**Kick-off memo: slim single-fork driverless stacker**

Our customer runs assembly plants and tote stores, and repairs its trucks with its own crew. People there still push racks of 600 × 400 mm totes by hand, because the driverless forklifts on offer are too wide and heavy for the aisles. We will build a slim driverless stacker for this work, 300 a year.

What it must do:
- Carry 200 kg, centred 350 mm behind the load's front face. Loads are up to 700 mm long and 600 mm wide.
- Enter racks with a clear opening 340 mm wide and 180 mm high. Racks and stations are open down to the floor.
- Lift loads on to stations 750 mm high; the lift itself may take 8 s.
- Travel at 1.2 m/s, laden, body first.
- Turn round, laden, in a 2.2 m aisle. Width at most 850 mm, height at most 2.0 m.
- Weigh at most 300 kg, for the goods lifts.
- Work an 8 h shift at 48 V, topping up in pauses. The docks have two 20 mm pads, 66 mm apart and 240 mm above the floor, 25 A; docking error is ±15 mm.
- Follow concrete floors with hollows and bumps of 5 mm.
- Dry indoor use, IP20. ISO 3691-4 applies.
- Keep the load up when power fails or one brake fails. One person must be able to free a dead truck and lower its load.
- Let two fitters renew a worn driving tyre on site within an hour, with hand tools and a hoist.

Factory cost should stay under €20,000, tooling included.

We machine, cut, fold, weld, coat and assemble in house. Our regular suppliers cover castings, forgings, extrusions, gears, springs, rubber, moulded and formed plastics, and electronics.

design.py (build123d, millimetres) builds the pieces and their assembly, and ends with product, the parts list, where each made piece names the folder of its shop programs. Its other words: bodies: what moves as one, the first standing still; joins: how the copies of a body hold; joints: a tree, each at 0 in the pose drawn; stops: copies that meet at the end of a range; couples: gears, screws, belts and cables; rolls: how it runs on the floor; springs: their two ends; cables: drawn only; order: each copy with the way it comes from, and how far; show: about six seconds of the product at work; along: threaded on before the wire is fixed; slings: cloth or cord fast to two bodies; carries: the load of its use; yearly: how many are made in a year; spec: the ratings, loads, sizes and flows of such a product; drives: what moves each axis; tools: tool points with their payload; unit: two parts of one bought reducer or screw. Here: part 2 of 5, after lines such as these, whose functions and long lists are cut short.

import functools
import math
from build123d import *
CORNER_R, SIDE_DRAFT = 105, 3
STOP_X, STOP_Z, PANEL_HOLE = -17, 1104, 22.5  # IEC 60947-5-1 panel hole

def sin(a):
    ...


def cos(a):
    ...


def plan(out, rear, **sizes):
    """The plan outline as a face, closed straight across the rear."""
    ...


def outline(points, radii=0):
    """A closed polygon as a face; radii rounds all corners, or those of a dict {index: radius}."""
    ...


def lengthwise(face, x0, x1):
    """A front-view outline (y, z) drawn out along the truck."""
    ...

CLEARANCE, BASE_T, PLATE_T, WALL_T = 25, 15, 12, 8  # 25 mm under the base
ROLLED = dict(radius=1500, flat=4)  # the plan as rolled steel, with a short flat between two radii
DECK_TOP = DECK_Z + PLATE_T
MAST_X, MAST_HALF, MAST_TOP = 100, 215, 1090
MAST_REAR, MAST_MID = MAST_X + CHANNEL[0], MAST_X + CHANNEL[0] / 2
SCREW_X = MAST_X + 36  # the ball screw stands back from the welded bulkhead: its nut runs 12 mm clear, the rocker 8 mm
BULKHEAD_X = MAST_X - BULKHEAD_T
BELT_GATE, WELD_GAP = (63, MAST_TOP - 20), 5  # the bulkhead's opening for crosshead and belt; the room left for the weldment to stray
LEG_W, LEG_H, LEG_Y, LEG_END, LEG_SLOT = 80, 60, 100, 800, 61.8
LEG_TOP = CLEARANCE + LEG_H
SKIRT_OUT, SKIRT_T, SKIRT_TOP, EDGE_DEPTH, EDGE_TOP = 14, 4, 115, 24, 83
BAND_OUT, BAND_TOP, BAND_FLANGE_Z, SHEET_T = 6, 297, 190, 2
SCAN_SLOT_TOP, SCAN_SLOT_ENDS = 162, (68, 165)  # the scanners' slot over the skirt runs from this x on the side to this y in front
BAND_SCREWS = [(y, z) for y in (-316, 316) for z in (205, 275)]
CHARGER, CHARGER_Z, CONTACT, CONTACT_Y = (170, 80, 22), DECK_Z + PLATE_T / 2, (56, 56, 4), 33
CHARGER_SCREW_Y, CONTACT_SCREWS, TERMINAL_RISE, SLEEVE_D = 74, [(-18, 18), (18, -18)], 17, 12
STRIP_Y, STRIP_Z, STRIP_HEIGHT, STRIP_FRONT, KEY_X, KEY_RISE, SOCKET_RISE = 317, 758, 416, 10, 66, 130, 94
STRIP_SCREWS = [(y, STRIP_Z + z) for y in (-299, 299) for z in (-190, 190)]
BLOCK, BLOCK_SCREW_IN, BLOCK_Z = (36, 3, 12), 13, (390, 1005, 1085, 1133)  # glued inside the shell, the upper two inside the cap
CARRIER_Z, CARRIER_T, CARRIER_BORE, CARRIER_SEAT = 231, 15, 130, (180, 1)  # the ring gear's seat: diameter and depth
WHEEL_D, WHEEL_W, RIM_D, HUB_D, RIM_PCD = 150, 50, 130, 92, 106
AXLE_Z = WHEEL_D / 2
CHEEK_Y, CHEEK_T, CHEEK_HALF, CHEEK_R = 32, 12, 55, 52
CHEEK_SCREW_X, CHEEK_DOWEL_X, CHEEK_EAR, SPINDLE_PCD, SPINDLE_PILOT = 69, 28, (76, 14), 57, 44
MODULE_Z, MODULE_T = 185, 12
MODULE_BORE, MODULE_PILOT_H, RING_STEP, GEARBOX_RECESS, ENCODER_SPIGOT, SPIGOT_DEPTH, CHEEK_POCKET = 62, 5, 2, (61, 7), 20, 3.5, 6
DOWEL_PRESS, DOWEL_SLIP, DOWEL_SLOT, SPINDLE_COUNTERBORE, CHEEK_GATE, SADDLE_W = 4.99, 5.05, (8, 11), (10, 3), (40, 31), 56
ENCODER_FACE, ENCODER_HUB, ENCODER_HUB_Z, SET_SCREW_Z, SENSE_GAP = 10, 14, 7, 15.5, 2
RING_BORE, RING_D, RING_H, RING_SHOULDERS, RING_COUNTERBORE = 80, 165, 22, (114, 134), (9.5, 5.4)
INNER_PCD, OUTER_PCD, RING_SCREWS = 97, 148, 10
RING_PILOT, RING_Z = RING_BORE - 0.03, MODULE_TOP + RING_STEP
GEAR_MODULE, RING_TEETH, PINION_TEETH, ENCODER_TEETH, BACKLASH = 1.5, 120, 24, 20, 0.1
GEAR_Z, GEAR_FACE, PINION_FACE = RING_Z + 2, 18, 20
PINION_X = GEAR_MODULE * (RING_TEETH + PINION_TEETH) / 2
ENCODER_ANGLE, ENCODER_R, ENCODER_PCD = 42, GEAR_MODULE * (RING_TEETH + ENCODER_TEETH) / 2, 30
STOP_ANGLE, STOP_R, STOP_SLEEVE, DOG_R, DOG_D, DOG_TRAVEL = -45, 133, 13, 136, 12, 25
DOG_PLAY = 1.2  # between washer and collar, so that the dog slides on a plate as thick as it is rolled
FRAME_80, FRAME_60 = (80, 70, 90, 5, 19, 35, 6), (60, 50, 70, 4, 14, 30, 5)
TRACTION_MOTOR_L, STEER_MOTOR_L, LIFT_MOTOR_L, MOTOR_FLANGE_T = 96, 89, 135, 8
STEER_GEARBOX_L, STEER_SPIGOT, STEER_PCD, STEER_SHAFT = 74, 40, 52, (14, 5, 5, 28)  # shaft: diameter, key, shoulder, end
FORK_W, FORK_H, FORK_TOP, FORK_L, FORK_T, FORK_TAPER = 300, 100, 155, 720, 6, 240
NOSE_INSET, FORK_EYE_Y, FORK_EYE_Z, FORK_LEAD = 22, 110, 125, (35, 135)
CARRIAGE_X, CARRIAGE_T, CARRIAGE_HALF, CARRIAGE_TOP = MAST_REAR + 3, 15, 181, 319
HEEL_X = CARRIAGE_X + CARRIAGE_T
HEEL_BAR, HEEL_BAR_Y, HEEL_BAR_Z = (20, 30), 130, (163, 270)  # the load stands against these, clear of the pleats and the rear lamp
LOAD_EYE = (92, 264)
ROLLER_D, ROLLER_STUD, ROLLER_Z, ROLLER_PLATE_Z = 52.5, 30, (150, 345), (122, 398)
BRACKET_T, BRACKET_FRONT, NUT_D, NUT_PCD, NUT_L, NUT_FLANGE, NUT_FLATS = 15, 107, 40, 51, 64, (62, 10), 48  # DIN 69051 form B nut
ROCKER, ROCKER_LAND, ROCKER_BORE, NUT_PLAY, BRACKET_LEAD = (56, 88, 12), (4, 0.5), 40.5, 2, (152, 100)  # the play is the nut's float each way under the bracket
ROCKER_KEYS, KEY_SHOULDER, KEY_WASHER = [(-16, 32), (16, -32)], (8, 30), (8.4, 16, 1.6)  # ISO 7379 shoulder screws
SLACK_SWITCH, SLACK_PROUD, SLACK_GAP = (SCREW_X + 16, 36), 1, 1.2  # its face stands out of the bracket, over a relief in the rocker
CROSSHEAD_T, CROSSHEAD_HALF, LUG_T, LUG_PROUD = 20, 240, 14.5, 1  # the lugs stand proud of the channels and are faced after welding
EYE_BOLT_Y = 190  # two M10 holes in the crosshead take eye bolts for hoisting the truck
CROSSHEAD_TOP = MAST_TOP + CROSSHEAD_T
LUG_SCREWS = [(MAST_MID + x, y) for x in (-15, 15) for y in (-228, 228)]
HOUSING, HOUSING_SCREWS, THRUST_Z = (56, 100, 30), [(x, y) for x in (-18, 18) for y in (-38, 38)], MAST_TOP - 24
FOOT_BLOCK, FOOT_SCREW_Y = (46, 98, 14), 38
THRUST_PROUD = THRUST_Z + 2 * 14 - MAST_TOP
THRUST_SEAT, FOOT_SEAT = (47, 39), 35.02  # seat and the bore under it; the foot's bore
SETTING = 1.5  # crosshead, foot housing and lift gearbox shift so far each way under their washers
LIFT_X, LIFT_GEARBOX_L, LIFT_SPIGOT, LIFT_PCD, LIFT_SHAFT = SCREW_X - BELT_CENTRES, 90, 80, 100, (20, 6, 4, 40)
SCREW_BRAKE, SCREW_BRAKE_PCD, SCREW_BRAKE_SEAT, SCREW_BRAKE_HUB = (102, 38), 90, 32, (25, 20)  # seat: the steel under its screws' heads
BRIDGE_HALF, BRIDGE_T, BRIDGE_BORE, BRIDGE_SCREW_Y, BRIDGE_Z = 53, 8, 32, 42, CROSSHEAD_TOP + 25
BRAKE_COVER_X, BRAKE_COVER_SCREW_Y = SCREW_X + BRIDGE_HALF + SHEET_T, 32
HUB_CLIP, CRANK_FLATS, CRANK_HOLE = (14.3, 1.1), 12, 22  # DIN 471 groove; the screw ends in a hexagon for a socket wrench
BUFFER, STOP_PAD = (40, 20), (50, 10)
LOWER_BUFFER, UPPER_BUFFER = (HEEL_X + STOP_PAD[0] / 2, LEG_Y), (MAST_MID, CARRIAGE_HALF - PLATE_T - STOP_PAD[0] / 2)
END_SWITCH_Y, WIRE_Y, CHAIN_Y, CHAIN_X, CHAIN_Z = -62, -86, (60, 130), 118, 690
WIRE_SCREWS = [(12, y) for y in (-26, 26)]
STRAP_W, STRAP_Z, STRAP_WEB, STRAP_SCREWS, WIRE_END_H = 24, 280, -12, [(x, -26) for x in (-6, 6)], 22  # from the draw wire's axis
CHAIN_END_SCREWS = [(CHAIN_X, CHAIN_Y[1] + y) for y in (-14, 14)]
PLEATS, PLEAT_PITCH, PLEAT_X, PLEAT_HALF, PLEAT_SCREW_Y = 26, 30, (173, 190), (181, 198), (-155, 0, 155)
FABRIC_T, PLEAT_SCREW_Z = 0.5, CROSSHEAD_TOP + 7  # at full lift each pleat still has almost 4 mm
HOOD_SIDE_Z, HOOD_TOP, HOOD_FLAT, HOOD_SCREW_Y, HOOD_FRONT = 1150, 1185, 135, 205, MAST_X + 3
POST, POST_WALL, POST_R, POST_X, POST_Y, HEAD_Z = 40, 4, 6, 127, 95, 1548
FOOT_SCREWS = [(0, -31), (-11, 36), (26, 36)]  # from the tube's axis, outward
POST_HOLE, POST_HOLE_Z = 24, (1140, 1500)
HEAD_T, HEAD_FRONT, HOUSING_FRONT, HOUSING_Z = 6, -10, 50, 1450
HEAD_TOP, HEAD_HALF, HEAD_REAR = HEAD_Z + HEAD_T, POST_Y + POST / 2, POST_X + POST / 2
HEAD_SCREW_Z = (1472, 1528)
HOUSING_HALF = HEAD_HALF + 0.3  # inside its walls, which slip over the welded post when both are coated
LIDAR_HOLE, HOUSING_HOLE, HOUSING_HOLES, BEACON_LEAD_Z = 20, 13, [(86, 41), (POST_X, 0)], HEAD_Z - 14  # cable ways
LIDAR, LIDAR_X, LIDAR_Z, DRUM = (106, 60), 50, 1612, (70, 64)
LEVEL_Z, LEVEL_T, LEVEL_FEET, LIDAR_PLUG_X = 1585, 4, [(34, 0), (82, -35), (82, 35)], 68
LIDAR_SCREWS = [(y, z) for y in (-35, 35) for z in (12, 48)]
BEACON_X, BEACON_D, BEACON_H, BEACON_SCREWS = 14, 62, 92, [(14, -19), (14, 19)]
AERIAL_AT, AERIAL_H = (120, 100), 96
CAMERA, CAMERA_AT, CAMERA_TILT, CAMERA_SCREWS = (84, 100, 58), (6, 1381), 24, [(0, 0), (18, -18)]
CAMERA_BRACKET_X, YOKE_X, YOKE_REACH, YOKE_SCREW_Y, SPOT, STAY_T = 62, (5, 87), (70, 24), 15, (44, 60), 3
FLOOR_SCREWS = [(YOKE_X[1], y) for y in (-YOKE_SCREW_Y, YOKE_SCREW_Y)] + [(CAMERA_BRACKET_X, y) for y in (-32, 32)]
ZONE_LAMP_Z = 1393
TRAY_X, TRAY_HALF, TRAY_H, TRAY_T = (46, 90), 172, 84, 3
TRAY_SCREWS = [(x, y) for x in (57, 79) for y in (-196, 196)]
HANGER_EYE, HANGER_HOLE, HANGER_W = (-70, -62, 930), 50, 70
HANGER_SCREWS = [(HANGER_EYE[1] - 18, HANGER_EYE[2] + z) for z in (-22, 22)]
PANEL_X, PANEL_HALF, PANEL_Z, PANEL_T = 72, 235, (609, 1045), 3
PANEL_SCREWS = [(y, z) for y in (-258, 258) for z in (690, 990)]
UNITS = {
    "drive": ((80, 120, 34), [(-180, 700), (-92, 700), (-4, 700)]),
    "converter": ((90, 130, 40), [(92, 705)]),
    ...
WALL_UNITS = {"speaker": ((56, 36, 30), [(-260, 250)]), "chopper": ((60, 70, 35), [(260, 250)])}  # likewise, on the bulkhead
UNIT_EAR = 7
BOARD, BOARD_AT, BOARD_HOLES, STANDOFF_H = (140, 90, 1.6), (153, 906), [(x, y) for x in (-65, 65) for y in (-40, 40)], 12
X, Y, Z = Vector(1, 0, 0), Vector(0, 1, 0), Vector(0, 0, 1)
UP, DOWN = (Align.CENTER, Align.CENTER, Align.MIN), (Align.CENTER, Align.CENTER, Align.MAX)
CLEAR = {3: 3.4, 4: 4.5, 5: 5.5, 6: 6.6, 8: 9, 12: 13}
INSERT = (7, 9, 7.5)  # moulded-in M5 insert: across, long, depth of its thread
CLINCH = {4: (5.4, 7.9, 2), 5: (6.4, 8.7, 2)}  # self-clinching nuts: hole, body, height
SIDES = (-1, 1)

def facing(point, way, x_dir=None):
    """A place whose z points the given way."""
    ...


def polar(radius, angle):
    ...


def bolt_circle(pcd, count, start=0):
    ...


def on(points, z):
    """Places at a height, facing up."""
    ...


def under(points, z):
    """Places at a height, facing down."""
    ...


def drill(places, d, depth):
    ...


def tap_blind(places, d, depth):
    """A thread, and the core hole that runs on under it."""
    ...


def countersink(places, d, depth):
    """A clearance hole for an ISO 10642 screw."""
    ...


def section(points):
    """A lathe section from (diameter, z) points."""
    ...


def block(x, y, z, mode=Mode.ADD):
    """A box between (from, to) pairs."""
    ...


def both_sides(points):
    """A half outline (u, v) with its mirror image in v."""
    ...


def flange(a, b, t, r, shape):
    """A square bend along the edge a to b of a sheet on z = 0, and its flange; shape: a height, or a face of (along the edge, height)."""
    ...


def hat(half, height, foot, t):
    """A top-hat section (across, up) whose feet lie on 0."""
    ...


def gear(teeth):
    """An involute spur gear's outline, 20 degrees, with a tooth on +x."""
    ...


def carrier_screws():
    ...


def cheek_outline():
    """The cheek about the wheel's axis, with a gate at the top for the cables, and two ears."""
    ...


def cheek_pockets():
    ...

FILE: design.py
def make_wheel_cheek():
    """Its ears are screwed from below: for a new tyre, wheel, motor and brake drop out together, and ring, gears and encoder stay as they are.
    Only the motor's cheek takes dowels. The brake's finds its place under the module plate."""
    _, spigot, pcd, screw, *_ = FRAME_80
    top = lambda x: [facing((s * x, MODULE_Z - AXLE_Z, CHEEK_T / 2), Y) for s in SIDES]
    with BuildPart() as cheek:
        extrude(cheek_outline(), CHEEK_T)
        extrude([Pos(0, 0, CHEEK_T) * p for p in cheek_pockets()], -CHEEK_POCKET, mode=Mode.SUBTRACT)
        drill([Pos(0, 0, CHEEK_T)], spigot, SPIGOT_DEPTH)
        drill([Pos(0, 0, CHEEK_T)], SPINDLE_PILOT, CHEEK_T)
        drill(on(bolt_circle(SPINDLE_PCD, 6), CHEEK_T - SPIGOT_DEPTH), *SPINDLE_COUNTERBORE)
        drill(on(bolt_circle(SPINDLE_PCD, 6), CHEEK_T), CLEAR[5], CHEEK_T)
        drill(on(bolt_circle(pcd, 4, 45), CHEEK_T), screw, CHEEK_T)
        chamfer(cheek.edges().filter_by(GeomType.CIRCLE).filter_by(lambda e: (round(2 * e.radius, 2), round(e.center().Z, 2)) in ((spigot, CHEEK_T),
            (SPINDLE_PILOT, 0)) and e.is_closed), 0.5)
        drill(top(CHEEK_SCREW_X), CLEAR[6], CHEEK_EAR[1])
        tap_blind([facing((0, MODULE_Z - AXLE_Z - CHEEK_GATE[1], CHEEK_T / 2), Y)], 3, 8)
        drill(top(CHEEK_DOWEL_X), DOWEL_PRESS, 12)
        with Locations(*top(CHEEK_DOWEL_X)), Locations((0, 0, -12)):
            Cone(0, 2.4, 1.4, align=DOWN, mode=Mode.SUBTRACT)
    return cheek.part


def cheek_tops(x):
    return [(a * x, b * (CHEEK_Y + CHEEK_T / 2)) for a in SIDES for b in SIDES]


def cheek_dowels():
    """The first stands in a reamed hole of the module plate, the second in a slot."""
    return [(s * CHEEK_DOWEL_X, -CHEEK_Y - CHEEK_T / 2) for s in SIDES]


def dowel_slot():
    with BuildSketch() as slot, Locations(cheek_dowels()[1]):
        SlotOverall(DOWEL_SLOT[0], DOWEL_SLIP)
    return slot.face()


def saddle_screws():
    return [(0, s * (CHEEK_Y + CHEEK_T / 2)) for s in SIDES]


def make_cable_saddle():
    """Bridges the cheeks over the tyre; the module's cables are tied down to it through the slots, so no twist reaches their plugs."""
    tab, end = CHEEK_GATE[0] / 2 - 11, CHEEK_Y + CHEEK_T
    side = [(tab, end), (tab, CHEEK_Y - 0.5), (SADDLE_W / 2, CHEEK_Y - 0.5)]
    with BuildPart() as saddle:
        with BuildSketch():
            add(outline(both_sides([*((-x, y) for x, y in reversed(side)), *side]), 2))
            with GridLocations(SADDLE_W - 14, CHEEK_Y + 12, 2, 2):
                SlotOverall(8, 4, rotation=90, mode=Mode.SUBTRACT)
        extrude(amount=STAY_T)
        drill(on(saddle_screws(), STAY_T), CLEAR[3], STAY_T)
    return saddle.part


def module_outline():
    """Six-sided with rounded corners; it lies under the ring, and widens toward steering gear, encoder and stop pin."""
    side = [(-84, 78), polar(STOP_R + 13, -STOP_ANGLE), (142, 22)]
    return outline(both_sides(side), {0: 45, 5: 45, 1: 12, 4: 12, 2: 24, 3: 24})


def make_module_plate():
    """A step lifts the slewing ring, so that its outer ring runs clear. The steering gearbox is let in, so that its motor ends above the base plate's underside."""
    encoder, step, top = polar(ENCODER_R, ENCODER_ANGLE), MODULE_T + RING_STEP, MODULE_T + MODULE_PILOT_H
    about = lambda c, points: [(c[0] + x, c[1] + y) for x, y in points]
    with BuildPart() as plate:
        extrude(module_outline(), MODULE_T)
        revolve(section([(0, MODULE_T), (RING_SHOULDERS[0], MODULE_T), (RING_SHOULDERS[0], step), (RING_PILOT, step), (RING_PILOT, top - 0.5),
            (RING_PILOT - 1, top), (0, top)]), Axis.Z)
        drill([Pos(0, 0, top)], MODULE_BORE, top)
        drill(on([(PINION_X, 0)], MODULE_T), STEER_SPIGOT, MODULE_T)
        drill(under([(PINION_X, 0)], 0), *GEARBOX_RECESS)
        drill(on([encoder], MODULE_T), ENCODER_SPIGOT, MODULE_T)
        countersink(on(about((PINION_X, 0), bolt_circle(STEER_PCD, 4, 45)), MODULE_T), 5, MODULE_T - GEARBOX_RECESS[1])
        countersink(on(about(encoder, bolt_circle(ENCODER_PCD, 3, ENCODER_ANGLE)), MODULE_T), 3, MODULE_T)
        drill(on(cheek_tops(CHEEK_SCREW_X), MODULE_T), 6, MODULE_T)
        drill(on(cheek_dowels()[:1], step), DOWEL_SLIP, step)
        extrude(dowel_slot(), DOWEL_SLOT[1], Z, mode=Mode.SUBTRACT)
        drill(on(bolt_circle(INNER_PCD, RING_SCREWS), step), 5, step)
        drill(on([polar(STOP_R, STOP_ANGLE)], MODULE_T), 10, MODULE_T)
    return plate.part


def make_stop_dog():
    """Hangs in the carrier's slot by a washer; z = 0 is the top of its neck."""
    neck, length = CARRIER_T + DOG_PLAY, CARRIER_T + 24
    with BuildPart() as dog:
        revolve(section([(0, 0), (DOG_D - 1, 0), (DOG_D, -0.5), (DOG_D, -neck), (2 * DOG_D, -neck), (2 * DOG_D, -neck - 3), (DOG_D, -neck - 3),
            (DOG_D, 1 - length), (DOG_D - 2, -length), (0, -length)]), Axis.Z)
        tap_blind([Pos()], 5, 15)
    return dog.part


RING_GEAR_H, RING_GEAR_NECK, RING_GEAR_BORE, RING_SEAT = CARRIER_Z + CARRIER_SEAT[1] - GEAR_Z, 174, 116, RING_Z + RING_H - GEAR_Z


def make_ring_gear():
    h, pilot = RING_GEAR_H, CARRIER_BORE - 0.25
    with BuildPart() as ring:
        extrude(gear(RING_TEETH), GEAR_FACE)
        revolve(section([(0, GEAR_FACE), (RING_GEAR_NECK + 2, GEAR_FACE), (RING_GEAR_NECK, GEAR_FACE + 1), (RING_GEAR_NECK, h), (pilot, h),
            (pilot, h + 3), (pilot - 2, h + 4), (0, h + 4)]), Axis.Z)
        revolve(section([(0, 0), (RING_D + 2, 0), (RING_D, 1), (RING_D, RING_SEAT), (RING_SHOULDERS[1], RING_SEAT),
            (RING_SHOULDERS[1], RING_SEAT + 1), (RING_GEAR_BORE, RING_SEAT + 1), (RING_GEAR_BORE, h + 4), (0, h + 4)]), Axis.Z, mode=Mode.SUBTRACT)
        drill(on(bolt_circle(OUTER_PCD, RING_SCREWS), h), 5, h - RING_SEAT)
        drill(on(carrier_screws(), h), 6, h - RING_SEAT)
    return ring.part


def keyway_top(shaft, key):
    return round(shaft / 2 + 0.46 * key, 1)


def keyway(shaft, key, z, mode=Mode.SUBTRACT):
    """A DIN 6885 keyway in a hub, on +x."""
    block((0, keyway_top(shaft, key)), (-key / 2, key / 2), z, mode)


def make_steering_pinion():
    with BuildPart() as pinion:
        extrude(gear(PINION_TEETH), PINION_FACE)
        revolve(section([(0, 0), (15, 0), (14, 0.5), (14, PINION_FACE), (0, PINION_FACE)]), Axis.Z, mode=Mode.SUBTRACT)
        keyway(14, 5, (0, PINION_FACE))
    return pinion.part


def make_encoder_pinion():
    """Fitted with its hub down."""
    length = ENCODER_FACE + ENCODER_HUB
    with BuildPart() as pinion:
        extrude(gear(ENCODER_TEETH), ENCODER_FACE)
        Cylinder(9, length, align=UP)
        drill([Pos(0, 0, length)], 6, length)
        drill([facing((9, 0, ENCODER_HUB_Z + length - SET_SCREW_Z), X)], 4, 9)
    return pinion.part


def make_cable_guide():
    with BuildPart() as guide:
        with BuildSketch():
            Circle(OUTER_PCD / 2 + 10)
            Circle(30, mode=Mode.SUBTRACT)
        extrude(amount=SHEET_T)
        drill(on(carrier_screws(), SHEET_T), CLEAR[6], SHEET_T)
    return guide.part


# ---------------------------------------------------------------- carriage and fork
def make_carriage_plate():
    bottom, rear = FORK_TOP - FORK_H, lambda points: [facing((HEEL_X, y, z), X) for y, z in points]
    side = [(LEG_Y + LEG_W / 2 + 3, LEG_TOP + 14), (LEG_Y + LEG_W / 2 + 3, bottom), (CARRIAGE_HALF, bottom), (CARRIAGE_HALF, CARRIAGE_TOP)]
    with BuildPart() as plate:
        with BuildSketch(Plane.YZ.offset(CARRIAGE_X)):
            add(outline([*side, *((-y, z) for y, z in reversed(side))], {0: 8, 7: 8, 2: 8, 5: 8}))
            with Locations(FORK_LEAD):
                SlotOverall(44, 20, mode=Mode.SUBTRACT)
        extrude(amount=CARRIAGE_T)
        drill(rear([(y, CARRIAGE_TOP - 32) for y in PLEAT_SCREW_Y]), 5, CARRIAGE_T)
        drill(rear([LOAD_EYE]), 12, CARRIAGE_T)
    return plate.part


def make_roller_plate():
    front = MAST_MID - ROLLER_D / 2
    with BuildPart() as plate:
        extrude(outline([(front, ROLLER_PLATE_Z[0]), (CARRIAGE_X, ROLLER_PLATE_Z[0]), (CARRIAGE_X, ROLLER_PLATE_Z[1]), (front, ROLLER_PLATE_Z[1])],
            {0: 10, 2: 10, 3: 10}), PLATE_T)
        drill(on([(MAST_MID, z) for z in ROLLER_Z], PLATE_T), ROLLER_STUD + 0.3, PLATE_T)
    return plate.part


def make_heel_bar():
    with BuildPart() as bar:
        Box(*HEEL_BAR, HEEL_BAR_Z[1] - HEEL_BAR_Z[0], align=UP)
    return bar.part


def make_stop_pad():
    with BuildPart() as pad:
        Box(STOP_PAD[0], *STOP_PAD, align=UP)
    return pad.part


def nut_pins():
    """Two shoulder screws, about the screw's axis, that hold the nut under the rocker and leave it free to tilt."""
    return bolt_circle(NUT_PCD, 2, 45)


def rocker_relief():
    """The corner of the rocker that the slack switch looks at."""
    x, y = SLACK_SWITCH[0] - SCREW_X - 9, SLACK_SWITCH[1] - 11
    return outline([(x, y), (x + 34, y), (x + 34, y + 34), (x, y + 34)], 6.5)


def make_nut_rocker():
    """A narrow land along x lies on the nut's flange, and one along y carries the nut bracket."""
    (wide, long, high), (land, rise) = ROCKER, ROCKER_LAND
    with BuildPart() as rocker:
        with BuildSketch(Plane.XY.offset(rise)):
            RectangleRounded(wide, long, 6)
        extrude(amount=high - 2 * rise)
        block((-wide / 2, wide / 2), (-land / 2, land / 2), (0, rise))
        block((-land / 2, land / 2), (-long / 2, long / 2), (high - rise, high))
        extrude(Pos(0, 0, high) * rocker_relief(), -SLACK_PROUD - SLACK_GAP, mode=Mode.SUBTRACT)
        drill([Pos(0, 0, high)], ROCKER_BORE, high)
        drill(on(nut_pins(), high), 5, high)
        drill(on(ROCKER_KEYS, high), 6, high)
    return rocker.part


def make_nut_bracket():
    half, about = CARRIAGE_HALF - PLATE_T, lambda y, points: [(SCREW_X + u, y + v) for u, v in points]
    with BuildPart() as bracket:
        with BuildSketch(Plane.XY.offset(CARRIAGE_TOP - BRACKET_T)):
            add(outline(both_sides([(BRACKET_FRONT, half), (CARRIAGE_X, half)])))
            with Locations((BRACKET_FRONT, CHAIN_Y[0])):
                RectangleRounded(56, 28, 10, mode=Mode.SUBTRACT)  # the energy chain's fixed run passes here
            with Locations((SCREW_X, 0)):
                Circle(NUT_D / 2 + NUT_PLAY, mode=Mode.SUBTRACT)
            with Locations((SCREW_X, WIRE_Y - 2)):
                RectangleRounded(STRAP_W + 6, 28, 3, mode=Mode.SUBTRACT)  # the wire strap is dropped in here
        extrude(amount=BRACKET_T)
        drill(on(about(0, ROCKER_KEYS), CARRIAGE_TOP), KEY_SHOULDER[0] + 2 * NUT_PLAY, BRACKET_T)
        drill(on([SLACK_SWITCH], CARRIAGE_TOP), 8, BRACKET_T)
        drill(on([BRACKET_LEAD], CARRIAGE_TOP), CLEAR[8], BRACKET_T)
        drill(on(CHAIN_END_SCREWS + about(WIRE_Y, STRAP_SCREWS), CARRIAGE_TOP), 4, BRACKET_T)
    return bracket.part


def make_wire_strap():
    """Holds the draw wire's end under the nut bracket, so that 50 mm of wire are still out at full lift; the origin is the wire's seat"""
    t, web, top, tail = SHEET_T, STRAP_WEB, CARRIAGE_TOP - STRAP_Z, STRAP_SCREWS[0][1] - 6
    side = [(8, 0), (web, 0), (web, top + t), (tail, top + t), (tail, top), (web - t, top), (web - t, -t), (8, -t)]
    with BuildPart() as strap:
        add(lengthwise(outline(side, {1: t, 2: 2 * t, 5: t, 6: 2 * t}), -STRAP_W / 2, STRAP_W / 2))
        drill([Pos(), *on(STRAP_SCREWS, top + t)], CLEAR[4], t)
    return strap.part


def make_fork():
    """Lies on its back, from the heel; its sides rise toward the tip as a lead-in, and clear the load axles."""
    r, half = 1.5 * FORK_T, FORK_W / 2 - 2.5 * FORK_T
    side = [(0, r + FORK_T), (FORK_L, r + FORK_T), (FORK_L, 56), (FORK_L - FORK_TAPER, FORK_H), (0, FORK_H)]
    with BuildPart() as fork:
        block((0, FORK_L), (-half, half), (0, FORK_T))
        add(wall := flange((0, -half), (FORK_L, -half), FORK_T, r, outline(side, {2: 12, 3: 40})))
        add(wall.mirror(Plane.XZ))
    return fork.part


def make_fork_nose():
    half = FORK_W / 2 - FORK_T
    with BuildPart() as nose:
        extrude(outline([(-half, FORK_TOP - 58), (half, FORK_TOP - 58), (half, FORK_TOP - FORK_T), (-half, FORK_TOP - FORK_T)], {2: 10, 3: 10}), FORK_T)
        drill(on([(s * FORK_EYE_Y, FORK_EYE_Z) for s in SIDES], FORK_T), 12, FORK_T)
    return nose.part


# ---------------------------------------------------------------- lift drive
def foot_screws():
    return [(POST_X + x, s * (POST_Y + y)) for s in SIDES for x, y in FOOT_SCREWS]


def housing_screws():
    return [(SCREW_X + x, y) for x, y in HOUSING_SCREWS]


def make_crosshead():
    tongue, front = BELT_GATE[0] - WELD_GAP, MAST_X + WELD_GAP
    with BuildPart() as head:
        with BuildSketch(Plane.XY.offset(MAST_TOP)):
            add(outline(both_sides([(LIFT_X - 56, tongue), (front, tongue), (front, CROSSHEAD_HALF), (MAST_REAR, CROSSHEAD_HALF)]), {0: 12, 7: 12, 3: 4, 4: 4}))
            with Locations((LIFT_X, 0)):
                SlotOverall(LIFT_SPIGOT + 5, LIFT_SPIGOT + 1, mode=Mode.SUBTRACT)  # the gearbox slides here to tension the belt
        extrude(amount=CROSSHEAD_T)
        drill(on([(SCREW_X, 0)], CROSSHEAD_TOP), 35, CROSSHEAD_T)
        drill(under([(SCREW_X, 0)], MAST_TOP), THRUST_SEAT[0], THRUST_PROUD)
        drill(on([(LIFT_X + x, y) for x, y in bolt_circle(LIFT_PCD, 4, 45)], CROSSHEAD_TOP), 6 + 2 * SETTING, CROSSHEAD_T)
        drill(on(LUG_SCREWS, CROSSHEAD_TOP), 8 + 2 * SETTING, CROSSHEAD_T)
        drill(on(housing_screws(), CROSSHEAD_TOP), CLEAR[8], CROSSHEAD_T)
        drill(on(foot_screws(), CROSSHEAD_TOP), 6, CROSSHEAD_T)
        drill(on([(UPPER_BUFFER[0], s * UPPER_BUFFER[1]) for s in SIDES], CROSSHEAD_TOP), 8, CROSSHEAD_T)
        drill(on([(SCREW_X, s * BRIDGE_SCREW_Y) for s in SIDES], CROSSHEAD_TOP), 6, CROSSHEAD_T)
        drill(on([(MAST_MID, s * EYE_BOLT_Y) for s in SIDES], CROSSHEAD_TOP), 10, CROSSHEAD_T)
        tap_blind(under([(SCREW_X + x, WIRE_Y + y) for x, y in WIRE_SCREWS], MAST_TOP), 4, 11)
        tap_blind([facing((MAST_REAR, s * HOOD_SCREW_Y, MAST_TOP + CROSSHEAD_T / 2), X) for s in SIDES], 5, 10)
    return head.part


def screw_brake_screws():
    return bolt_circle(SCREW_BRAKE_PCD, 3, 60)


def make_brake_bridge():
    """Holds the screw's own brake over the pulley, so that no load hangs on the belt; the brake's screws are tightened with it closed, which centres it."""
    with BuildPart() as bridge:
        extrude(outline(both_sides([(-BRIDGE_HALF, BRIDGE_HALF), (BRIDGE_HALF, BRIDGE_HALF)]), {0: BRIDGE_HALF - 4, 3: BRIDGE_HALF - 4, 1: 4, 2: 4}), BRIDGE_T)
        drill([Pos(0, 0, BRIDGE_T)], BRIDGE_BORE, BRIDGE_T)
        countersink(on([(0, s * BRIDGE_SCREW_Y) for s in SIDES], BRIDGE_T), 6, BRIDGE_T)
        drill(on(screw_brake_screws(), BRIDGE_T), 5, BRIDGE_T)
        tap_blind([facing((BRIDGE_HALF, s * BRAKE_COVER_SCREW_Y, BRIDGE_T / 2), X) for s in SIDES], 4, 10)
    return bridge.part


def make_thrust_housing():
    """Holds the pair of 7204 bearings, which stand 4 mm proud of it and centre it in the crosshead."""
    seat, bore = THRUST_SEAT
    with BuildPart() as housing:
        with BuildSketch():
            RectangleRounded(*HOUSING[:2], 8)
        extrude(amount=-HOUSING[2])
        revolve(section([(0, 0), (seat + 1, 0), (seat, -0.5), (seat, THRUST_Z - MAST_TOP), (bore, THRUST_Z - MAST_TOP), (bore, -HOUSING[2]),
            (0, -HOUSING[2])]), Axis.Z, mode=Mode.SUBTRACT)
        drill(on(HOUSING_SCREWS, 0), 8, HOUSING[2])
    return housing.part


def make_foot_housing():
    """The 6003 bearing that steadies the screw's foot floats 2 mm each way in it."""
    with BuildPart() as housing:
        with BuildSketch():
            RectangleRounded(*FOOT_BLOCK[:2], 10)
        extrude(amount=-FOOT_BLOCK[2])
        revolve(section([(0, 0), (FOOT_SEAT + 1, 0), (FOOT_SEAT, -0.5), (FOOT_SEAT, -FOOT_BLOCK[2]), (0, -FOOT_BLOCK[2])]), Axis.Z, mode=Mode.SUBTRACT)
        drill(on([(0, s * FOOT_SCREW_Y) for s in SIDES], 0), 6 + 2 * SETTING, FOOT_BLOCK[2])
    return housing.part


def make_hood():
    """Lies on its back; x runs across the truck and y is the height. The screw brake stands in its gate."""
    t, inset, deep, gate = SHEET_T, 2 * SHEET_T, MAST_REAR + SHEET_T - HOOD_FRONT, BRIDGE_HALF + SHEET_T + 1
    side = [(CROSSHEAD_HALF - 1, MAST_TOP + 1), (CROSSHEAD_HALF - 1, HOOD_SIDE_Z - inset), (HOOD_FLAT, HOOD_TOP - inset), (gate, HOOD_TOP - inset),
        (gate, BRIDGE_Z - 5)]
    rim = [Vector(p) for p in (*side, *((-x, y) for x, y in reversed(side)))]
    with BuildPart() as hood:
        extrude(outline(rim), t)
        for a, b in (*zip(rim, rim[1:4]), *zip(rim[6:], rim[7:])):
            add(flange(a + (b - a).normalized() * 0.5, b - (b - a).normalized() * 0.5, t, t, deep))
        for s in SIDES:
            block((s * POST_Y - POST / 2 - 1, s * POST_Y + POST / 2 + 1), (HOOD_TOP - inset + 1, HOOD_TOP + 1), (MAST_REAR + t - HEAD_REAR - 1, deep),
                Mode.SUBTRACT)
        drill(on([(s * HOOD_SCREW_Y, MAST_TOP + CROSSHEAD_T / 2) for s in SIDES], t), CLEAR[5], t)
        drill(on([(y, PLEAT_SCREW_Z) for y in PLEAT_SCREW_Y[::2]], t), CLINCH[5][0], t)
    return hood.part


def make_brake_cover():
    """Lies on its back, like the hood, whose gate it closes; a plugged hole lets a socket wrench on to the ball screw"""
    t, back = SHEET_T, BRAKE_COVER_X
    half, low, high = BRIDGE_HALF + 0.5 - t, BRIDGE_Z - 4, HOOD_TOP - 2 * t
    with BuildPart() as cover:
        block((-half, half), (low, high), (0, t))
        add(flange((half - 0.5, high), (0.5 - half, high), t, t, back - HOOD_FRONT))
        add(wall := flange((half, low), (half, high - 0.5), t, t, back - MAST_REAR + 4))
        add(wall.mirror(Plane.YZ))
        drill([facing((0, HOOD_TOP, back - SCREW_X), Y)], CRANK_HOLE, t)
        drill(on([(s * BRAKE_COVER_SCREW_Y, BRIDGE_Z + BRIDGE_T / 2) for s in SIDES], t), CLEAR[4], t)
    return cover.part


# ---------------------------------------------------------------- lower band, side strips and charging plate
def make_lower_band():
    """Stands over the skirt, and comes off to the front; its flanges pass over the scanners."""
    t, rear, bottom = SHEET_T, BULKHEAD_X, SKIRT_TOP + 1
    slot_x, slot_y = SCAN_SLOT_ENDS
    with BuildPart() as band:
        with BuildSketch(Plane.XY.offset(bottom)) as strip:
            add(plan(BAND_OUT, rear, **ROLLED))
            fillet(strip.vertices().group_by(Axis.X)[-1], 2 * t)
            with BuildSketch(mode=Mode.SUBTRACT) as room:
                add(plan(BAND_OUT - t, rear - t, **ROLLED))
                fillet(room.vertices().group_by(Axis.X)[-1], t)
            with Locations((rear, 0)):
                Rectangle(20, 2 * (BAND_SCREWS[-1][0] - 12), mode=Mode.SUBTRACT)
        extrude(amount=BAND_TOP - bottom)
        block((rear - 3 * t, rear + t), (-400, 400), (0, BAND_FLANGE_Z), Mode.SUBTRACT)
        for s in SIDES:
            block((-200, slot_x), (s * slot_y, s * 400), (0, SCAN_SLOT_TOP), Mode.SUBTRACT)
        block((-200, -100), (-CHARGER[0] / 2 - 1, CHARGER[0] / 2 + 1), (CHARGER_Z - CHARGER[1] / 2 - 1, CHARGER_Z + CHARGER[1] / 2 + 1), Mode.SUBTRACT)
        drill([facing((rear, y, z), X) for y, z in BAND_SCREWS], CLINCH[5][0], t)
    return band.part


def make_side_strip():
    """Turned over, the same strip serves the other side."""
    t, half = SHEET_T, STRIP_HEIGHT / 2
    edge = BULKHEAD_X - 2 * t
    with BuildPart() as strip:
        extrude(outline(both_sides([(STRIP_FRONT, half - 36), (edge - 10, half), (edge, half)]), {0: 5, 1: 5, 4: 5, 5: 5}), t)
        add(flange((edge, -half), (edge, half), t, t, 30))
        drill([Pos(KEY_X, -rise, t) for rise in (KEY_RISE, SOCKET_RISE)], PANEL_HOLE, t)
        drill([facing((BULKHEAD_X, z - STRIP_Z, STRIP_Y - y), X) for y, z in STRIP_SCREWS if y > 0], CLEAR[5], t)
    return strip.part


def make_cover_block():
    """A screw boss on two ribs and a gluing pad, whose face on +x has the draft of the cover's side."""
    width, pad, length = BLOCK
    with BuildPart() as part:
        with BuildSketch():
            Circle(6)
            add(outline(both_sides([(0, 5), (BLOCK_SCREW_IN, 10)])))
            with Locations((BLOCK_SCREW_IN, 0)):
                Rectangle(2 * pad, width)
        extrude(amount=-length, taper=1)
        with BuildSketch(Plane.XY.offset(-length)):
            add(outline([(5.8, -4.6), (BLOCK_SCREW_IN - pad + 0.2, -6.2), (BLOCK_SCREW_IN - pad + 0.2, 6.2), (5.8, 4.6)], 1))
        extrude(amount=length, taper=1, mode=Mode.SUBTRACT)
        split(bisect_by=Plane((BLOCK_SCREW_IN, 0, 0), z_dir=(cos(SIDE_DRAFT), 0, -sin(SIDE_DRAFT))), keep=Keep.BOTTOM)
        drill([Pos()], *INSERT[:2])
    return part.part


def contact_screws():
    return [(s * CONTACT_Y + x, y) for s in SIDES for x, y in CONTACT_SCREWS]


def terminal_screws():
    return [(s * CONTACT_Y, TERMINAL_RISE) for s in SIDES]


def contact_pockets():
    return [Pos(s * CONTACT_Y, 0) * outline(both_sides([(e * (CONTACT[0] / 2 + 0.3), CONTACT[1] / 2 + 0.3) for e in SIDES]), 6.3) for s in SIDES]


def make_charging_block():
    """Each terminal screw clamps contact, copper sleeve and lug metal to metal; the block only carries the contacts."""
    with BuildPart() as plate:
        with BuildSketch():
            RectangleRounded(*CHARGER[:2], 8)
        extrude(amount=-CHARGER[2])
        extrude(contact_pockets(), 1 - CONTACT[2], mode=Mode.SUBTRACT)
        drill(on(contact_screws(), 0), 5, CHARGER[2])
        drill(on(terminal_screws(), 0), SLEEVE_D + 0.5, CHARGER[2])
        countersink(on([(s * CHARGER_SCREW_Y, 0) for s in SIDES], 0), 5, CHARGER[2])
    return plate.part


def make_charging_contact():
    with BuildPart() as contact:
        with BuildSketch():
            RectangleRounded(*CONTACT[:2], 6)
        extrude(amount=CONTACT[2])
        countersink(on([*CONTACT_SCREWS, (0, TERMINAL_RISE)], CONTACT[2]), 5, CONTACT[2])
    return contact.part


# ---------------------------------------------------------------- battery tray, electronics plate and board
def make_battery_tray():
    with BuildPart() as tray:
        add(lengthwise(Pos(0, DECK_TOP) * hat(TRAY_HALF, TRAY_H, 38, TRAY_T), *TRAY_X))
        drill(on(TRAY_SCREWS, DECK_TOP + TRAY_T), CLEAR[6], TRAY_T)
    return tray.part


def make_cable_hanger():
    """The drive module's cables lie loose in its eye; the origin is the eye's middle, x points to the bulkhead."""
    t, half = STAY_T, HANGER_W / 2
    edge = BULKHEAD_X - HANGER_EYE[0] - 2 * t
    with BuildPart() as hanger:
        extrude(outline(both_sides([(-half, half), (edge, half)]), {0: half - 2, 3: half - 2}), t)
        add(flange((edge, -half), (edge, half), t, t, 28))
        drill([Pos(0, 0, t)], HANGER_HOLE, t)
        drill([facing((edge + 2 * t, z - HANGER_EYE[2], HANGER_EYE[1] - y), X) for y, z in HANGER_SCREWS], CLEAR[5], t)
    return hanger.part


def on_panel(y, z, out=0):
    """A place on the electronics plate's face."""
    return facing((PANEL_X - out, y, z), -X, -Y)


def ears(units):
    """Where cased units are screwed on, as (y, z)."""
    return [(y, z + s * (size[1] / 2 + UNIT_EAR)) for size, places in units.values() for y, z in places for s in SIDES]


def unit_screws(out=0):
    return [on_panel(y, z, out) for y, z in ears(UNITS)]

def unit(kind):
    """A cased unit's size, the places of its copies, and the x of the face that it stands on."""
    return (*UNITS[kind], PANEL_X) if kind in UNITS else (*WALL_UNITS[kind], BULKHEAD_X)


def make_electronics_plate():
    with BuildPart() as plate:
        extrude(Plane((BULKHEAD_X, 0, PANEL_Z[0]), x_dir=Y, z_dir=Z) * hat(PANEL_HALF, BULKHEAD_X - PANEL_X, 36, PANEL_T), PANEL_Z[1] - PANEL_Z[0], Z)
        add(lengthwise(outline([(-78, 852), (78, 852), (78, 1100), (-78, 1100)], 12), 0, MAST_X), mode=Mode.SUBTRACT)  # room for the lift motor
        add([on_panel(y, PANEL_Z[0] + 9) * Solid.extrude(outline(both_sides([(-3, 4), (3, 4)]), 2), -Z * PANEL_T) for y in range(-210, 211, 30)],
            mode=Mode.SUBTRACT)  # for cable ties
        drill(unit_screws(), CLINCH[4][0], PANEL_T)
        drill([on_panel(BOARD_AT[0] - x, BOARD_AT[1] + y) for x, y in BOARD_HOLES], 4.2, PANEL_T)
        drill([facing((BULKHEAD_X, y, z), X) for y, z in PANEL_SCREWS], CLEAR[5], PANEL_T)
    return plate.part


def make_lamp_board():
    with BuildPart() as board:
        with BuildSketch():
            RectangleRounded(*BOARD[:2], 3)
        extrude(amount=BOARD[2])
        drill(on(BOARD_HOLES, BOARD[2]), 3.2, BOARD[2])
    return board.part


# ---------------------------------------------------------------- post and head
POST_Z = CROSSHEAD_TOP + WALL_T


def make_post_foot():
    with BuildPart() as foot:
        extrude(outline([(-22, -40), (37, -40), (37, 48), (-22, 48)], 6), WALL_T / 2, both=True)
        drill(on(FOOT_SCREWS, WALL_T / 2), CLEAR[6], WALL_T)
    return foot.part


def post_tube(side):
    with BuildPart() as tube:
        with BuildSketch(Plane.XY.offset(POST_Z)):
            RectangleRounded(POST, POST, POST_R)
            RectangleRounded(POST - 2 * POST_WALL, POST - 2 * POST_WALL, POST_R - POST_WALL, mode=Mode.SUBTRACT)
        extrude(amount=HEAD_Z - POST_Z)
        drill([facing((-POST / 2, 0, z), -X) for z in POST_HOLE_Z], POST_HOLE, POST_WALL)
        drill([facing((0, side * POST / 2, z), Y * side) for z in HEAD_SCREW_Z], 4, POST_WALL)
        drill([facing((0, side * POST / 2, ZONE_LAMP_Z), Y * side)], 12, POST_WALL)
    return tube.part


def make_post_left():
    return post_tube(-1)


def make_post_right():
    return post_tube(1)


def make_head_plate():
    with BuildPart() as plate:
        extrude(Pos(0, 0, HEAD_Z) * outline(both_sides([(HEAD_FRONT, HEAD_HALF), (HEAD_REAR, HEAD_HALF)]), 5), HEAD_T)
        drill(on(LEVEL_FEET, HEAD_TOP), 5, HEAD_T)
        drill(on([(YOKE_X[0], s * YOKE_SCREW_Y) for s in SIDES], HEAD_TOP), 4, HEAD_T)
        drill(on([(BEACON_X + x, y) for x, y in BEACON_SCREWS], HEAD_TOP), CLEAR[4], HEAD_T)
        drill(on([(AERIAL_AT[0], s * AERIAL_AT[1]) for s in SIDES], HEAD_TOP), 8, HEAD_T)
        drill(on([(LIDAR_PLUG_X, 0)], HEAD_TOP), LIDAR_HOLE, HEAD_T)
    return plate.part


def make_head_housing():
    """A folded box under the head plate; its sides run forward as ears and back over the post tubes."""
    t, high = SHEET_T, HEAD_TOP - HOUSING_Z
    front, step, rear, half, neck = HOUSING_FRONT + 2 * t, POST_X - POST / 2 - 1, HEAD_REAR - 2 * t, HOUSING_HALF - t, POST_Y - POST / 2 - 1
    side = [(front, 2 * t), (step, 2 * t), (step, 3 * t), (HEAD_REAR, 3 * t), (HEAD_REAR, high), (HEAD_FRONT, high), (HEAD_FRONT, high - 24),
        (HOUSING_FRONT - 8, high - 52), (HOUSING_FRONT - 8, 3 * t), (front, 3 * t)]
    with BuildPart() as box:
        extrude(outline(both_sides([(front, half), (step, half), (step, neck), (rear, neck)])), t)
        add(wall := flange((front, -half), (step, -half), t, t, outline([(x - front, h) for x, h in side], {3: 4, 6: 10, 7: 20, 8: 4})))
        add(wall.mirror(Plane.XZ))
        add(flange((front, half - 0.5), (front, 0.5 - half), t, t, HEAD_Z - HOUSING_Z - 0.5))
        add(flange((rear, -neck), (rear, neck), t, t, 60))  # air passes over it
        drill([facing((POST_X, s * (HOUSING_HALF + t), z - HOUSING_Z), Y * s) for s in SIDES for z in HEAD_SCREW_Z], CLEAR[4], t)
        drill(on(FLOOR_SCREWS, t), CLINCH[4][0], t)
        drill(on(HOUSING_HOLES, t), HOUSING_HOLE, t)
        drill([facing((HOUSING_FRONT, 0, BEACON_LEAD_Z - HOUSING_Z), -X)], HOUSING_HOLE, t)
    return box.part


def make_lidar_bracket():
    t, rear = LEVEL_T, LIDAR_X + LIDAR[0] / 2
    with BuildPart() as bracket:
        extrude(outline(both_sides([(rear - LIDAR[0], 50), (rear - 5, 50)]), {0: 8, 3: 8}), t)
        add(flange((rear - 5, -50), (rear - 5, 50), t, 5, LIDAR_Z + LIDAR[1] - LEVEL_Z))
        drill(on(LEVEL_FEET, t), CLEAR[5], t)
        drill(on([(LIDAR_PLUG_X, 0)], t), LIDAR_HOLE, t)
        drill([facing((rear + t, y, LIDAR_Z - LEVEL_Z + z), X) for y, z in LIDAR_SCREWS], CLEAR[5], t)
    return bracket.part


def camera_place():
    """z is the camera's line of sight, x its top."""
    return facing((CAMERA_AT[0], 0, CAMERA_AT[1]), (-cos(CAMERA_TILT), 0, -sin(CAMERA_TILT)), (-sin(CAMERA_TILT), 0, cos(CAMERA_TILT)))


def make_camera_bracket():
    """Lies on its back, so its z points down from the head housing."""
    t, half, a, b = STAY_T, CAMERA[1] / 2 - STAY_T, CAMERA_BRACKET_X - 10, CAMERA_BRACKET_X + 10
    side = [(a, 2 * t), (b, 2 * t), (b, 3 * t), (100, 3 * t), (100, 98), (66, 98), (44, 82), (-4, 84), (-12, 58), (26, 3 * t), (a, 3 * t)]
    with BuildPart() as bracket:
        block((a, b), (-half, half), (0, t))
        add(cheek := flange((a, -half), (b, -half), t, t, outline([(x - a, h) for x, h in side], {3: 4, 4: 6, 5: 10, 6: 10, 7: 8, 8: 10, 9: 6})))
        add(cheek.mirror(Plane.XZ))
        drill(on(FLOOR_SCREWS[2:], t), CLEAR[4], t)
        pivots = [(camera_place() * Pos(x, 0, z)).position for x, z in CAMERA_SCREWS]
        drill([facing((p.X, half + 2 * t, HOUSING_Z - p.Z), Y) for p in pivots], CLEAR[5], 2 * half + 4 * t)
    return bracket.part


def make_lamp_yoke():
    t, half, (reach, rise) = STAY_T, SPOT[1] / 2 - STAY_T, YOKE_REACH
    side = [(0, 2 * t), (26, 2 * t), (26, 22), (3 - reach, rise + 12), (3 - reach, rise - 10), (0, 3 * t)]
    with BuildPart() as yoke:
        block((-13, 13), (-half, half), (0, t))
        add(arm := flange((-13, -half), (13, -half), t, t, outline(side, {2: 6, 3: 9, 4: 9})))
        add(arm.mirror(Plane.XZ))
        drill(on([(0, s * YOKE_SCREW_Y) for s in SIDES], t), CLEAR[4], t)
        drill([facing((-reach, half + 2 * t, rise), Y)], CLEAR[5], 2 * half + 4 * t)
    return yoke.part


# ---------------------------------------------------------------- standard parts
# head diameter, head height and key, by thread
HEADS = {
    "ISO4762": {3: (5.5, 3, 2.5), 4: (7, 4, 3), 5: (8.5, 5, 4), 6: (10, 6, 5), 8: (13, 8, 6), 10: (16, 10, 8), 12: (18, 12, 10)},
    "ISO7380": {3: (5.7, 1.65, 2), 4: (7.6, 2.2, 2.5), 5: (9.5, 2.75, 3), 6: (10.5, 3.3, 4)},
    "ISO10642": {3: (6.72, 0, 2), 4: (8.96, 0, 2.5), 5: (11.2, 0, 3), 6: (13.44, 0, 4)},
    "ISO4026": {4: (4, 0, 2)},
    "ISO4017": {5: (8, 3.5, 8)},
}


def hexagon(flats, z0, z1, mode=Mode.ADD):
    extrude(Pos(0, 0, z0) * outline([polar(flats / 2 / cos(30), 60 * k) for k in range(6)]), z1 - z0, mode=mode)


@functools.cache
def screw(name):
    standard, size = name.split(" M")
    d, length = map(int, size.split("x"))
    head, high, key = HEADS[standard][d]
    top = {"ISO4762": [(d, 0), (head, 0), (head, 0.9 * high), (0.9 * head, high)],
        "ISO7380": [(d, 0), (head, 0), (head, 0.15 * high), (0.85 * head, 0.55 * high), (0.45 * head, high)],
           "ISO10642": [(d, (d - head) / 2), (head, 0)], "ISO4026": [(d, 0)], "ISO4017": [(d, 0)]}[standard]
    with BuildPart() as part:
        revolve(section([(0, -length), (0.8 * d, -length), (d, 0.1 * d - length), *top, (0, high)]), Axis.Z)
        if standard == "ISO4017":
            hexagon(key, 0, high)
        else:
            hexagon(key, high - 0.4 * d, high, Mode.SUBTRACT)
    return part.part


@functools.cache
def nut(d, flats, high):
    with BuildPart() as part:
        hexagon(flats, 0, high)
        drill([Pos(0, 0, high)], d, high)
    return part.part


@functools.cache
def stiff_nut(d, flats, body, high):
    """ISO 10511, with its nylon ring."""
    with BuildPart() as part:
        hexagon(flats, 0, body)
        revolve(section([(0, body), (0.94 * flats, body), (0.8 * flats, high), (0, high)]), Axis.Z)
        drill([Pos(0, 0, high)], d, high)
    return part.part


@functools.cache
def ring(bore, d, high):
    """A washer, spacer, dowel or bearing ring, standing on z = 0."""
    with BuildPart() as part:
        revolve(section([(bore, 0), (d, 0), (d, high), (bore, high)]), Axis.Z)
    return part.part


@functools.cache
def turned(*points):
    with BuildPart() as part:
        revolve(section(points), Axis.Z)
    return part.part


def clinch_nut(d):
    hole, body, high = CLINCH[d]
    return turned((d, -0.9), (hole, -0.9), (hole, 0), (body, 0), (body, high), (d, high))


def make_cover_insert():
    d, length, depth = INSERT
    return turned((5, 0), (d, 0), (d, -length), (0, -length), (0, -depth), (5, -depth))


def shoulder_screw(d, shoulder, length, head, high, thread):
    """z = 0 is the face that its shoulder seats on."""
    with BuildPart() as part:
        revolve(section([(0, -thread), (d - 1, -thread), (d, 0.5 - thread), (d, 0), (shoulder, 0), (shoulder, length), (head, length),
            (head, length + high - 0.5), (head - 1, length + high), (0, length + high)]), Axis.Z)
        hexagon(d - 2, length + high - 2, length + high, Mode.SUBTRACT)
    return part.part


def make_lock_nut():
    with BuildPart() as part:
        revolve(section([(20, 0), (27, 0), (32, 1.5), (32, 7.5), (27, 9.6), (20, 9.6)]), Axis.Z)
        with PolarLocations(16, 4):
            Box(4, 4, 10, align=UP, mode=Mode.SUBTRACT)
    return part.part


def make_cable_lug():
    """Its barrel points along +y."""
    with BuildPart() as lug:
        Cylinder(5, 1, align=UP)
        block((-3, 3), (0, 10), (0, 1))
        with Locations((0, 14, 3)):
            Cylinder(3, 10, rotation=(90, 0, 0))
        block((-2, 2), (9, 19), (0, 2))
        drill([Pos(0, 0, 1)], 5.3, 1)
    return lug.part


def grommet(hole, t):
    """It lines a hole in a wall that lies between z = -t and 0."""
    return turned((hole - 4, -t - 1.5), (hole + 1, -t - 1.5), (hole + 3, -t), (hole, -t), (hole, 0), (hole + 4, 0), (hole + 3, 1.5), (hole - 4, 1.5))


def circlip(groove):
    with BuildPart() as clip:
        revolve(section([(groove, 0), (groove + 4.8, 0), (groove + 4.8, 1), (groove, 1)]), Axis.Z)
        block((0, 12), (-1.5, 1.5), (0, 1), Mode.SUBTRACT)
    return clip.part


def key(shaft, width, z):
    """The key that comes in a bought shaft, on +x."""
    block((0, shaft / 2 + 0.4 * width), (0.01 - width / 2, width / 2 - 0.01), z)


# ---------------------------------------------------------------- motors, gearboxes and bearings
def servo_case(frame, length):
    """Flange face on z = 0, shaft upward; the sockets are on +y, the encoder in the round end cap."""
    size, spigot, pcd, bolt, shaft, *_ = frame
    with BuildPart() as case:
        with BuildSketch():
            RectangleRounded(size, size, 7)
        extrude(amount=18 - length)
        drill(on(bolt_circle(pcd + 8, 4, 45), -MOTOR_FLANGE_T), 2 * bolt + 9, length)
        revolve(section([(0, 3), (spigot - 1, 3), (spigot - 0.03, 2.5), (spigot - 0.03, 0), (size - 14, 0), (size - 14, 2 - length),
            (size - 18, -length), (0, -length)]), Axis.Z)
        block((-17, 17), (0, size / 2 + 12), (20 - length, 42 - length))
        drill(on(bolt_circle(pcd, 4, 45), 0), CLEAR[bolt], MOTOR_FLANGE_T)
        drill([Pos(0, 0, 3)], shaft + 0.06, length - 17)
        drill([Pos(0, 0, -14)], size / 2 + 1, length - 44)
    return case.part


def servo_rotor(frame, length):
    size, _, _, _, shaft, reach, width = frame
    with BuildPart() as rotor:
        revolve(section([(0, reach), (shaft - 1, reach), (shaft, reach - 0.5), (shaft, -14.05), (size / 2, -14.05), (size / 2, 30.05 - length),
            (shaft, 30.05 - length), (shaft, 21 - length), (0, 21 - length)]), Axis.Z)
        key(shaft, width, (8, reach - 2))
    return rotor.part


def gearbox_case(frame, length, spigot, pcd, bolt, shaft, square=0):
    """An in-line planetary gearbox: output face on z = 0, motor face at -length."""
    size, motor_spigot, motor_pcd, motor_bolt, motor_shaft, reach, _ = frame
    with BuildPart() as case:
        revolve(section([(0, 3), (spigot - 1, 3), (spigot - 0.03, 2.5), (spigot - 0.03, 0), (size, 0), (size, -length), (0, -length)]), Axis.Z)
        for side, z, high in ((size, -length, 20), (square, -14, 14))[:1 + bool(square)]:
            with BuildSketch(Plane.XY.offset(z)):
                RectangleRounded(side, side, 7)
            extrude(amount=high)
        drill(on(bolt_circle(pcd, 4, 45), 0), bolt, 14)
        drill(under(bolt_circle(motor_pcd, 4, 45), -length), motor_bolt, 14)
        room = [(0, 3), (shaft + 3.06, 3), (shaft + 3.06, -16), (0.65 * size + 1, -16), (0.65 * size + 1, 16 - length + reach - 8),
            (motor_shaft + 15, 16 - length + reach - 8), (motor_shaft + 15, 10 - length),
                (motor_shaft + 11.06, 10 - length), (motor_shaft + 11.06, 3.5 - length), (motor_spigot, 3.5 - length), (motor_spigot, -length), (0, -length)]
        revolve(section(room), Axis.Z, mode=Mode.SUBTRACT)
    return case.part


def gearbox_output(frame, length, shaft, width, shoulder, end):
    """The planet carrier with its keyed shaft, tapped M5 in the end."""
    size, reach = frame[0], frame[5]
    with BuildPart() as output:
        revolve(section([(0, end), (shaft - 1, end), (shaft - 0.01, end - 0.5), (shaft - 0.01, shoulder), (shaft + 3, shoulder), (shaft + 3, -16.05),
            (0.65 * size, -16.05), (0.65 * size, 8.05 - length + reach), (0, 8.05 - length + reach)]), Axis.Z)
        key(shaft, width, (shoulder + 2, end - 2))
        drill([Pos(0, 0, end)], 5, 16)
    return output.part


def shaft_spacer(shaft, width, length):
    """A ring between a gearbox's shoulder and the hub, with a keyway to pass the key."""
    with BuildPart() as spacer:
        add(ring(shaft + 0.1, shaft + 8, length))
        keyway(shaft, width + 0.2, (0, length))
    return spacer.part


def gearbox_input(frame, length):
    """The sun gear's hub, which takes the motor's keyed shaft."""
    shaft, reach, width = frame[4:]
    with BuildPart() as hub:
        revolve(section([(shaft, 4), (shaft + 11, 4), (shaft + 11, 10.05), (shaft + 14, 10.05), (shaft + 14, reach + 8), (0, reach + 8), (0, reach),
            (shaft, reach)]), Axis.Z)
        keyway(shaft, width, (4, reach))
    return hub.part


def make_hub_spindle():
    """One of the wheel reducer's two fixed ends; z is the wheel's axis."""
    pilot = [(SPINDLE_PILOT - 1, CHEEK_Y + 5), (SPINDLE_PILOT - 0.03, CHEEK_Y + 4.5), (SPINDLE_PILOT - 0.03, CHEEK_Y)]
    with BuildPart() as spindle:
        revolve(section([*pilot, (70, CHEEK_Y), (70, 14), (80, 14), (80, 8), (30.06, 8), (30.06, CHEEK_Y + 5)]), Axis.Z)
        drill(on(bolt_circle(SPINDLE_PCD, 6), CHEEK_Y), 5, 14)
    return spindle.part


def make_hub_output():
    w = WHEEL_W / 2
    with BuildPart() as hub:
        revolve(section([(70.06, -w - 6), (122, -w - 6), (122, -w), (HUB_D - 0.03, -w), (HUB_D - 0.03, w + 2), (HUB_D - 2, w + 3), (70.06, w + 3),
            *both_sides([(70.06, 14.05), (80.06, 14.05), (80.06, 7.95), (37, 7.95)])]), Axis.Z)
        drill(on(bolt_circle(RIM_PCD, 6), -w), 5, 6)
    return hub.part


def make_hub_sun():
    """Takes the motor's shaft at one end, and runs through to the brake at the other."""
    shaft, reach, width = FRAME_80[4:]
    face = -CHEEK_Y - CHEEK_T
    with BuildPart() as sun:
        revolve(section([(shaft, face + 4), (30, face + 4), (30, -7.95), (36, -7.95), (36, 7.95), (30, 7.95), (30, CHEEK_Y + 5), (14, CHEEK_Y + 5),
            (14, 72), (0, 72), (0, face + reach), (shaft, face + reach)]), Axis.Z)
        keyway(shaft, width, (face + 4, face + reach))
        key(14, 5, (52, 70))
    return sun.part


def make_brake_case():
    _, spigot, pcd, bolt, *_ = FRAME_80
    with BuildPart() as case:
        revolve(section([(24, -3), (spigot - 1, -3), (spigot - 0.03, -2.5), (spigot - 0.03, 0), (102, 0), (102, MOTOR_FLANGE_T), (79, MOTOR_FLANGE_T),
            (79, 46), (75, 48), (30, 48), (28, 50), (0, 50), (0, 30), (24.06, 30), (24.06, 20.05), (63, 20.05), (63, 13.95), (24.06, 13.95)]), Axis.Z)
        drill(on(bolt_circle(pcd, 4, 45), MOTOR_FLANGE_T), CLEAR[bolt], MOTOR_FLANGE_T)
    return case.part


def make_brake_disc():
    with BuildPart() as disc:
        revolve(section([(14, 8), (24, 8), (24, 14), (62, 14), (62, 20), (24, 20), (24, 28), (14, 28)]), Axis.Z)
        keyway(14, 5, (8, 28))
    return disc.part


def make_slewing_inner():
    with BuildPart() as inner:
        revolve(section([(RING_BORE, 0), (118, 0), (118, 6), (128, 11), (118, 16), (118, RING_H), (RING_BORE, RING_H)]), Axis.Z)
        drill(on(bolt_circle(INNER_PCD, RING_SCREWS), RING_H), CLEAR[5], RING_H)
        drill(on(bolt_circle(INNER_PCD, RING_SCREWS), RING_H), *RING_COUNTERBORE)
    return inner.part
